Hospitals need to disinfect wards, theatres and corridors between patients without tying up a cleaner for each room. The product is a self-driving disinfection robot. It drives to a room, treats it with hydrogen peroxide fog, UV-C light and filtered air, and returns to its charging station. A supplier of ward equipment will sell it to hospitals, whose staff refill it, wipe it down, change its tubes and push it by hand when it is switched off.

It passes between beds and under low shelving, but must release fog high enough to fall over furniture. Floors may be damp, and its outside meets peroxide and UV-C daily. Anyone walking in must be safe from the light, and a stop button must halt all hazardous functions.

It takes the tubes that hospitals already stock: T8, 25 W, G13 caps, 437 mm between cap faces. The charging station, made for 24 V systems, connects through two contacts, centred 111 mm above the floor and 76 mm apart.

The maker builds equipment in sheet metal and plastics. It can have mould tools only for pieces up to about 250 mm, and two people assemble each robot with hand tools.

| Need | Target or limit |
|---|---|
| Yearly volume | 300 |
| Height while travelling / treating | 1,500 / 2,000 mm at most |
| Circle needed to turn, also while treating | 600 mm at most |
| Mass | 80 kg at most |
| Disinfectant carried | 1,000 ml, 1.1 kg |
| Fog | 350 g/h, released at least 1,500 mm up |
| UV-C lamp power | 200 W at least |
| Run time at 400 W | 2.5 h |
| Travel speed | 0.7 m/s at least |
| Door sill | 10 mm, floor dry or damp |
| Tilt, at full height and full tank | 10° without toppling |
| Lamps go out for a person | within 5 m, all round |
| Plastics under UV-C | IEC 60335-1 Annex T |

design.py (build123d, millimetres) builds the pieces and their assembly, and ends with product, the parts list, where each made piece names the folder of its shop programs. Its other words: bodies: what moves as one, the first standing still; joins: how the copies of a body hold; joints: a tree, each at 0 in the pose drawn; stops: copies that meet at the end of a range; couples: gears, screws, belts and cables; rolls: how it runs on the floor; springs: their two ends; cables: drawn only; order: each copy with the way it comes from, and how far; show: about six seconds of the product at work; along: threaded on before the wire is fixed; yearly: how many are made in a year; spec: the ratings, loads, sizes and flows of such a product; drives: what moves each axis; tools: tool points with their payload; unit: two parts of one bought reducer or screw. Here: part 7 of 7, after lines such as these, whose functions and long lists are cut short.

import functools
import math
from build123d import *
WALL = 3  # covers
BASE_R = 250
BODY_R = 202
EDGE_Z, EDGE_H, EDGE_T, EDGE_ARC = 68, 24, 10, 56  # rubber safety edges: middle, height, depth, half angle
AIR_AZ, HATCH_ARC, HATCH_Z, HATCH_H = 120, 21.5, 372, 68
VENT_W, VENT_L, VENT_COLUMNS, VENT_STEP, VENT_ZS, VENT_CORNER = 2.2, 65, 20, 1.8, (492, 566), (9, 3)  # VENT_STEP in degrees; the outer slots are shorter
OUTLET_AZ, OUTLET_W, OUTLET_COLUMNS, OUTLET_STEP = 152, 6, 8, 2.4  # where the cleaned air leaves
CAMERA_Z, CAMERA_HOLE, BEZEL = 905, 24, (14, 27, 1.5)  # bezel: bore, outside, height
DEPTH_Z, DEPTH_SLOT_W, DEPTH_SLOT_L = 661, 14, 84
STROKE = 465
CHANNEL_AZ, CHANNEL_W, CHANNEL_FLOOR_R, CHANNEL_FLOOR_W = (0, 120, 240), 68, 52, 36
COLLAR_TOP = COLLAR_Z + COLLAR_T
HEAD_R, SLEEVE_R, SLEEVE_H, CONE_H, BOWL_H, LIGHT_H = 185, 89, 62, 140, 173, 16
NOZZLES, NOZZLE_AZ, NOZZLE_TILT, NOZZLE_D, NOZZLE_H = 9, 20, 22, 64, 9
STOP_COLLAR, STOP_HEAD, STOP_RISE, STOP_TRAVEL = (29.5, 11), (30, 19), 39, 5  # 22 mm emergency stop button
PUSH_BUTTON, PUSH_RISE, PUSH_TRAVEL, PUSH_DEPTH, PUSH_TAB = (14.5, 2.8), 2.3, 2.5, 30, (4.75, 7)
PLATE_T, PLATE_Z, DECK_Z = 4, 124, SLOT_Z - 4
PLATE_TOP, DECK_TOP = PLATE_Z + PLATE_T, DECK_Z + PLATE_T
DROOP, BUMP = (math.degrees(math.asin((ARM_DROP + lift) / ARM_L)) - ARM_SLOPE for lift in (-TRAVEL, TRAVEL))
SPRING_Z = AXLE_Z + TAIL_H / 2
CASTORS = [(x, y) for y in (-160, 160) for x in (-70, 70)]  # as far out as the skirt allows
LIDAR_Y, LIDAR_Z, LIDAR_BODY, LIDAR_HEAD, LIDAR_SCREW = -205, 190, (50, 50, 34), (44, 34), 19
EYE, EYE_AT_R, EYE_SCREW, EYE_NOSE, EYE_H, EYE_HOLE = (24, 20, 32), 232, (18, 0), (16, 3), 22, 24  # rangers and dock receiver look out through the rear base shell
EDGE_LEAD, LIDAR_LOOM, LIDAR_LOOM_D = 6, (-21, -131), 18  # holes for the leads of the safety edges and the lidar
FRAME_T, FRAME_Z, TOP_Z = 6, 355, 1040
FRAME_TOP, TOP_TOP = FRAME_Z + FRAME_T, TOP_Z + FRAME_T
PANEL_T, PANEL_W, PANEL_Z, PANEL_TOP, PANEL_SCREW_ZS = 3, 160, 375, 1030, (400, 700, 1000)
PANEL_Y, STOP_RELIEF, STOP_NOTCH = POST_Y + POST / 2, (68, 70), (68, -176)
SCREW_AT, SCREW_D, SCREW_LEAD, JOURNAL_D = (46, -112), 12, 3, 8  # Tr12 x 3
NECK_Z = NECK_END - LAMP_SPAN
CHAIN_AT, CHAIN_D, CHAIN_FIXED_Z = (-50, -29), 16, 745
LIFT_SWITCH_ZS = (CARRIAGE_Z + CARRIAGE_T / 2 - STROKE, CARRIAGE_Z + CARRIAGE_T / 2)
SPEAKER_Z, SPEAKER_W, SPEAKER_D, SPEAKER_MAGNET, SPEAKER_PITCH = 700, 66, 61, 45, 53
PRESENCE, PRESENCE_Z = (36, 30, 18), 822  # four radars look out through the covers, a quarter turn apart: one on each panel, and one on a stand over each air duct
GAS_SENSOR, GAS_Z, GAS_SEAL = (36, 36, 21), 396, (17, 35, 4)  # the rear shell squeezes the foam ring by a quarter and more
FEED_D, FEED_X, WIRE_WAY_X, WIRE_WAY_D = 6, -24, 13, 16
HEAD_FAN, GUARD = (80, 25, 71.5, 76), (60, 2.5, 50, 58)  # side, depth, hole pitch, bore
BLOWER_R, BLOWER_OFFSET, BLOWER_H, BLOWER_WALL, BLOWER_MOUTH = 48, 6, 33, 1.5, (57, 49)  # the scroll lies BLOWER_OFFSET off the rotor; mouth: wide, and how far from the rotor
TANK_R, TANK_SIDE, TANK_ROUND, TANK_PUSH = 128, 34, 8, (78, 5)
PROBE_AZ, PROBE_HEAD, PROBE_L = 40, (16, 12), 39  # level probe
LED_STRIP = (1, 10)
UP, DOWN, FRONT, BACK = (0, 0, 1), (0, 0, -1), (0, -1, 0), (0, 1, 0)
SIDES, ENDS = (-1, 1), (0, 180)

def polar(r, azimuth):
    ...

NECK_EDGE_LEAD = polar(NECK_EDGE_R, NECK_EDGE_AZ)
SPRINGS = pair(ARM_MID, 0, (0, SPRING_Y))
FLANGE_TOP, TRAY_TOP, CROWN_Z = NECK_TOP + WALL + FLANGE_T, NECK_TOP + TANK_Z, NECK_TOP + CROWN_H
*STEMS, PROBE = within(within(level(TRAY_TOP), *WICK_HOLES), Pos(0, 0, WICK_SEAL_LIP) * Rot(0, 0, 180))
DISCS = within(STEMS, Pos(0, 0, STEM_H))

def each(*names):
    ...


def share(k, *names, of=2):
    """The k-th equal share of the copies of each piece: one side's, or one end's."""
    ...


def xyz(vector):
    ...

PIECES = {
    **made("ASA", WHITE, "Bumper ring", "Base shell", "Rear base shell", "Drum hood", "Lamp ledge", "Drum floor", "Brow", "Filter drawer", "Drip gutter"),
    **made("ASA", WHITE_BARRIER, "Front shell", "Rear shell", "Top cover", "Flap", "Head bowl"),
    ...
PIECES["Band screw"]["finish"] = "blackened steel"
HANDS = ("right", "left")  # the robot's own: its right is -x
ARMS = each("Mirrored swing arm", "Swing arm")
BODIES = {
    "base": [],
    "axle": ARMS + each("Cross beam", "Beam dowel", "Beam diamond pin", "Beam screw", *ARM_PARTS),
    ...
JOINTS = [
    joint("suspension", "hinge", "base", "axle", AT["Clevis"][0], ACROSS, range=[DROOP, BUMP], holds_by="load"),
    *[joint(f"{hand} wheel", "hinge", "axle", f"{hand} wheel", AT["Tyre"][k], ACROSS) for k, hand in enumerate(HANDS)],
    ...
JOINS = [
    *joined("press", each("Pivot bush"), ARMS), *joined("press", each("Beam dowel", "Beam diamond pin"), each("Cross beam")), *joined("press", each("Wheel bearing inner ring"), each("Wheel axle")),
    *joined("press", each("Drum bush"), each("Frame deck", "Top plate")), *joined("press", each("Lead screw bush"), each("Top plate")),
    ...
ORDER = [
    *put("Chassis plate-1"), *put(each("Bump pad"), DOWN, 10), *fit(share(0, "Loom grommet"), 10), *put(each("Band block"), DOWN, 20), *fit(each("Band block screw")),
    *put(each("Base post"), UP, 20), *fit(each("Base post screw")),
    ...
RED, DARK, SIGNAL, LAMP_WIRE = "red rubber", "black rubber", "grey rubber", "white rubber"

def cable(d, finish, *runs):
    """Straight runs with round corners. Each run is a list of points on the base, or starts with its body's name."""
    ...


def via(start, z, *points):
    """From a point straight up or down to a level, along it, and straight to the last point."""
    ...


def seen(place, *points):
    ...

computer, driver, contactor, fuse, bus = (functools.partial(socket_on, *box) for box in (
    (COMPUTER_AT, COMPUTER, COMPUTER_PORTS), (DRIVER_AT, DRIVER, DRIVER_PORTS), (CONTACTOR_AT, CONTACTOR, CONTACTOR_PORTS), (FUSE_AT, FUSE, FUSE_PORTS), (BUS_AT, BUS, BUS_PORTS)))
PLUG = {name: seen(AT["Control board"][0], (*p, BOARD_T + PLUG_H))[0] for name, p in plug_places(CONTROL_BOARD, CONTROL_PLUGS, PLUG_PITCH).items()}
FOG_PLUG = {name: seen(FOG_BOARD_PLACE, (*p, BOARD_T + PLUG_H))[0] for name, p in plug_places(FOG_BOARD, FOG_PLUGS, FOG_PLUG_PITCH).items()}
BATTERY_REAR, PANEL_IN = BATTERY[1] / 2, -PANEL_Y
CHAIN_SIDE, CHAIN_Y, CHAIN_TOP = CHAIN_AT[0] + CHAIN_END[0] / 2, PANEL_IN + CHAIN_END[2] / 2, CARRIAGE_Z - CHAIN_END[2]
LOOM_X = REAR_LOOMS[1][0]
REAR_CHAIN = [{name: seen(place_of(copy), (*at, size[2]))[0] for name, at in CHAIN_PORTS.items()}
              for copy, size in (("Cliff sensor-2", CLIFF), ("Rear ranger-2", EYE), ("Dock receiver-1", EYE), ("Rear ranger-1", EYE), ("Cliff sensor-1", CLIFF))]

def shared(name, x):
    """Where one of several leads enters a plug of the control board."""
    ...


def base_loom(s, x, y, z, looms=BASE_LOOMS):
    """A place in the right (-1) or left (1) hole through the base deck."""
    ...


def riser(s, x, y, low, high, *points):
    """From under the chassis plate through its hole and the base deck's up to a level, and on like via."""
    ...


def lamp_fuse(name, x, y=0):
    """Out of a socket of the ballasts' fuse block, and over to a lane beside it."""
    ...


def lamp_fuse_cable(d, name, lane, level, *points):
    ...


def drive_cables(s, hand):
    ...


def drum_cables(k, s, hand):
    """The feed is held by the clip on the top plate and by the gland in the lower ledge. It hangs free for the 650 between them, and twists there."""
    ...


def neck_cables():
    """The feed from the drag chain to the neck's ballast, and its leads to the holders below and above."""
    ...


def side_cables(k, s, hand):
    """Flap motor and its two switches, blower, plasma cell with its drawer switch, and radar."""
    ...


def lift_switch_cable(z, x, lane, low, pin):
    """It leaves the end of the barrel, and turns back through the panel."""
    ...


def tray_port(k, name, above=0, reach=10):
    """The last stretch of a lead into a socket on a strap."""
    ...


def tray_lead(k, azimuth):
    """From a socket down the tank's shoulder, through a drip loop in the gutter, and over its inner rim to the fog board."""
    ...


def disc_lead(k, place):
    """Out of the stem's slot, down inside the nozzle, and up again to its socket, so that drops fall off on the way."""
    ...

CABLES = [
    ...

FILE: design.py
    cable(3, SIGNAL, via(PLUG["computer"], 286, (-10, 26), computer("CAN"))),
    cable(3, SIGNAL, via(PLUG["driver"], 275, driver("CAN"))),
    cable(3, SIGNAL, [(0, BATTERY_REAR, 185), (0, 200, 185), *via(base_loom(-1, 0, 11, 185), 314, (-36, 160), PLUG["battery"])]),
    lamp_fuse_cable(5, "enables", [LOOM_X - 2, -9], 325, (25, 130), PLUG["lamps"]),
    cable(2.5, SIGNAL, [*via((*NECK_EDGE_LEAD, COLLAR_TOP), TOP_TOP + 6, (LOOM_X, 130), (LOOM_X, 146, TOP_Z - 20)), *via((LOOM_X + 5.5, 145, TOP_Z - 50), 297, PLUG["neck edge"])]),
    cable(3, SIGNAL, [(0, -BASE_R + 0.5, EDGE_Z), *via((0, -203, EDGE_Z), 116, (0, 120))[:-1], *riser(-1, -6, -11, 116, 270, (-70, 140), (-70, 110), shared("base sensors", -5))]),
    cable(3, SIGNAL, [(0, BASE_R - 0.5, EDGE_Z), (0, 203, EDGE_Z), *riser(1, 6, 5, EDGE_Z, 266, (85, 160), (75, 45), shared("base sensors", 0))]),
    cable(3, SIGNAL, [*via(REAR_CHAIN[0]["in"], 190, base_loom(1, 0, 11, 0))[:-1], *via(base_loom(1, 0, 11, 0), 260, (75, 180), (90, 160), (80, 40), shared("base sensors", 5))[1:]]),
    *[cable(3, SIGNAL, via(first["out"], PLATE_TOP + EYE[2] + 15, second["in"])) for first, second in zip(REAR_CHAIN, REAR_CHAIN[1:])],
    cable(3, SIGNAL, [(-SPEAKER_MAGNET / 2, 154, SPEAKER_Z), *via((5.5 - LOOM_X, 154, SPEAKER_Z), 330, (-35, 130), computer("speaker"))]),
    cable(4, SIGNAL, [(-LIDAR_BODY[0] / 2, LIDAR_Y, 205), (-45, LIDAR_Y, 205), (-45, -160, 205), *via((*LIDAR_LOOM, 205), 288, computer("lidar"))]),
    *[cable(4, SIGNAL, [(0, PANEL_IN - PANEL_T, z), *via((x, -157, z), low, port)])
      for port, z, x, low in ((computer("camera"), CAMERA_Z, 0, 293), (computer("depth camera"), DEPTH_Z, 12, 307), (PLUG["front presence"], PRESENCE_Z, 6, 295))],
    cable(4, SIGNAL, [(0, PANEL_Y + PANEL_T, PRESENCE_Z), (0, 152, PRESENCE_Z), *via((LOOM_X + 5, 152, PRESENCE_Z), 297, PLUG["rear presence"])]),
    cable(4, SIGNAL, [(0, PANEL_Y + PANEL_T, GAS_Z), (0, 148.5, GAS_Z), *via((3 - LOOM_X, 148.5, GAS_Z), 336, (-22, 125), computer("gas sensor"))]),
    # drives
    *[lead for s, hand in zip(SIDES, HANDS) for lead in drive_cables(s, hand)],
    cable(4, DARK, [(SCREW_AT[0] + 9.5, SCREW_AT[1] + 18.6, 270), (*PLUG["lift motor"][:2], 270), PLUG["lift motor"]]),
    cable(2.5, SIGNAL, [(SCREW_AT[0] + 3, SCREW_AT[1] + 18.8, 240), *via((SCREW_AT[0] + 3, -80, 240), 262, PLUG["lift encoder"])]),
    lift_switch_cable(LIFT_SWITCH_ZS[0], 30, 73, 266, -2),
    lift_switch_cable(LIFT_SWITCH_ZS[1], 24, 78, 261, 2),
    *[lead for k, (s, hand) in enumerate(zip(SIDES, HANDS)) for lead in side_cables(k, s, hand) + drum_cables(k, s, hand)],
    # to the mast
    cable(5, DARK, [*via(PLUG["mast"], 276, (-24, -158, CHAIN_FIXED_Z + 8)), (CHAIN_SIDE, -158, CHAIN_FIXED_Z + 8)]),
    cable(FEED_D, DARK, [*lamp_fuse("neck", -LOOM_X)[:-1], *via(lamp_fuse("neck", -LOOM_X)[-1], 322, (-15, 130), (-16, -158, CHAIN_FIXED_Z + 22)), (CHAIN_SIDE, -158, CHAIN_FIXED_Z + 22)]),
    {"d": CHAIN_D, "finish": DARK, "through": [["mast", [*CHAIN_AT, CHAIN_TOP], list(DOWN)], ["base", [CHAIN_AT[0], CHAIN_Y, CHAIN_FIXED_Z], list(UP)]]},  # drag chain
    *neck_cables(),
    cable(5, DARK, ["mast", (CHAIN_SIDE, -38, CHAIN_TOP + 10), (-8, -26, CHAIN_TOP + 10), (-8, -26, NECK_Z + 20), (CHAIN_AT[0] - 2, CHAIN_AT[1] - 1, NECK_Z + 70),
                    (CHAIN_AT[0] - 2, CHAIN_AT[1] - 1, FLANGE_TOP + 60), (*FOG_PLUG["supply"][:2], FLANGE_TOP + 90), FOG_PLUG["supply"]]),
    # in the head
    cable(3, DARK, ["mast", (HEAD_FAN[0] / 2, -20, FLANGE_TOP + 5), (52, -20, FLANGE_TOP + 5), (52, -20, FLANGE_TOP + 50), (*FOG_PLUG["fan"][:2], FLANGE_TOP + 90), FOG_PLUG["fan"]]),
    *[cable(2, finish, ["mast", (*polar(HEAD_R - WALL - LED_STRIP[0], az), TRAY_TOP + 30), (*polar(TANK_R + 10, az - 12), TRAY_TOP + 40),
                        (*polar(95, az - 18), TRAY_TOP + 57 + z), *tray_port(1, "spare", z, 18)]) for az, z, finish in ((175, -1.5, RED), (177, 1.5, DARK))],
    cable(2, SIGNAL, ["mast", *seen(PROBE, (0, 0, PROBE_HEAD[1]), (0, 0, PROBE_HEAD[1] + 10), (0, -20, PROBE_HEAD[1] + 10)), *tray_port(0, "spare", 0, 16)]),
    *[disc_lead(k, place) for k, place in enumerate(DISCS)],
    *[tray_lead(k, az - 2 * NOZZLE_AZ) for k, az in enumerate(CHANNEL_AZ)],
]

product = {
    "name": "Hospital disinfection robot",
    "yearly": 300,
    "pieces": PIECES,
    "bodies": BODIES,
    "joins": JOINS,
    "joints": JOINTS,
    "stops": [
        *[{"joint": "suspension", "at": at, "between": [arm, *share(k, stop)]} for k, arm in enumerate(ARMS) for at, stop in ((BUMP, "Bump pad"), (DROOP, "Rebound buffer"))],
        {"joint": "lift", "at": -STROKE, "between": ["Bush housing-1", "Lift buffer-1"]},
        {"joint": "lift", "at": 0, "between": ["Bush housing-1", "Lift buffer-3"]},
        *[{"joint": f"{hand} clutch", "at": at, "between": [*share(k, "Drum stop pin"), pin]} for k, hand in enumerate(HANDS) for at, pin in zip(ENDS, share(k, "Deck stop pin")[::-SIDES[k]])],
        {"joint": "brake release", "at": PUSH_TRAVEL, "between": ["Brake release button-1", "Brake release body-1"]},
        {"joint": "emergency stop", "at": STOP_TRAVEL, "between": ["Emergency stop head-1", "Emergency stop body-1"]}],
    "springs": [{"copy": copy, "from": ["axle", [*at, SPRING_Z]], "to": ["base", [*at, DECK_Z]]} for copy, at in zip(each("Suspension spring"), SPRINGS)],
    "couples": [{"follows": "lift screw", "drive": "lift", "ratio": -360 / SCREW_LEAD, "between": ["Lead screw-1", "Lead nut-1"], "unit": True}],
    "rolls": {"along": list(FRONT), "wheels": [*[[f"{hand} wheel", f"Tyre-{k + 1}"] for k, hand in enumerate(HANDS)],
                                               *[[f"castor roll {k + 1}", *share(k, "Castor roller", of=len(CASTORS))] for k in range(len(CASTORS))]]},
    "drives": [
        *[{"joint": f"{hand} wheel", "by": share(k, "Wheel motor", "Wheel gearbox shaft"), "rated": 7, "peak": 15, "speed": 600, "brake": True} for k, hand in enumerate(HANDS)],
        {"joint": "lift", "by": ["Lift motor-1", "Lift gearbox shaft-1"], "rated": 500, "peak": 800, "speed": 420 / 60 * SCREW_LEAD},
        *[{"joint": f"{hand} flap", "by": share(k, "Flap motor", "Flap gearbox shaft"), "rated": 3.5, "peak": 5, "speed": 60} for k, hand in enumerate(HANDS)],
        *[{"joint": f"{hand} fan", "by": share(k, "Air fan", "Air fan rotor"), "rated": 0.01, "peak": 0.02, "speed": 24000} for k, hand in enumerate(HANDS)],
        {"joint": "head fan", "by": ["Head fan-1", "Head fan rotor-1"], "rated": 0.003, "peak": 0.006, "speed": 18000}],
    "tools": [{"on": "Tank-1", "at": [0, 0, TRAY_TOP + TANK_SIDE / 2], "payload_kg": 1.1}],
    "cables": CABLES,
    "order": ORDER,
    "show": [
        {"move": {"lift": -STROKE}, "seconds": 1.5},
        {"move": {"roll": 500}, "seconds": 1.2},
        {"move": {"lift": 0, "right flap": 180, "left flap": 180}, "seconds": 2},
        {"light": True, "seconds": 0.5},
        {"move": {"roll": 800, "right fan": -1440, "left fan": -1440, "head fan": -1440}, "seconds": 1.5, "steady": True}],
    "spec": {"grams": 65000, "volts": 24, "watts": 400, "run_hours": 2.5,
             # Room air: in at the side vents, through the plasma cell and down through the filter; the blower sends it, cleaned, along its duct and out at the back
             "flows": [{"of": "air", "bar": 0.001, "in": xyz((*polar(BODY_R - WALL / 2, s * (AIR_AZ + VENT_STEP / 2)), VENT_ZS[1])),
                        "out": xyz((*polar(BODY_R - WALL / 2, s * (OUTLET_AZ + OUTLET_STEP / 2)), FRAME_Z - BLOWER_H / 2)), "bore": 2} for s in SIDES]},
}
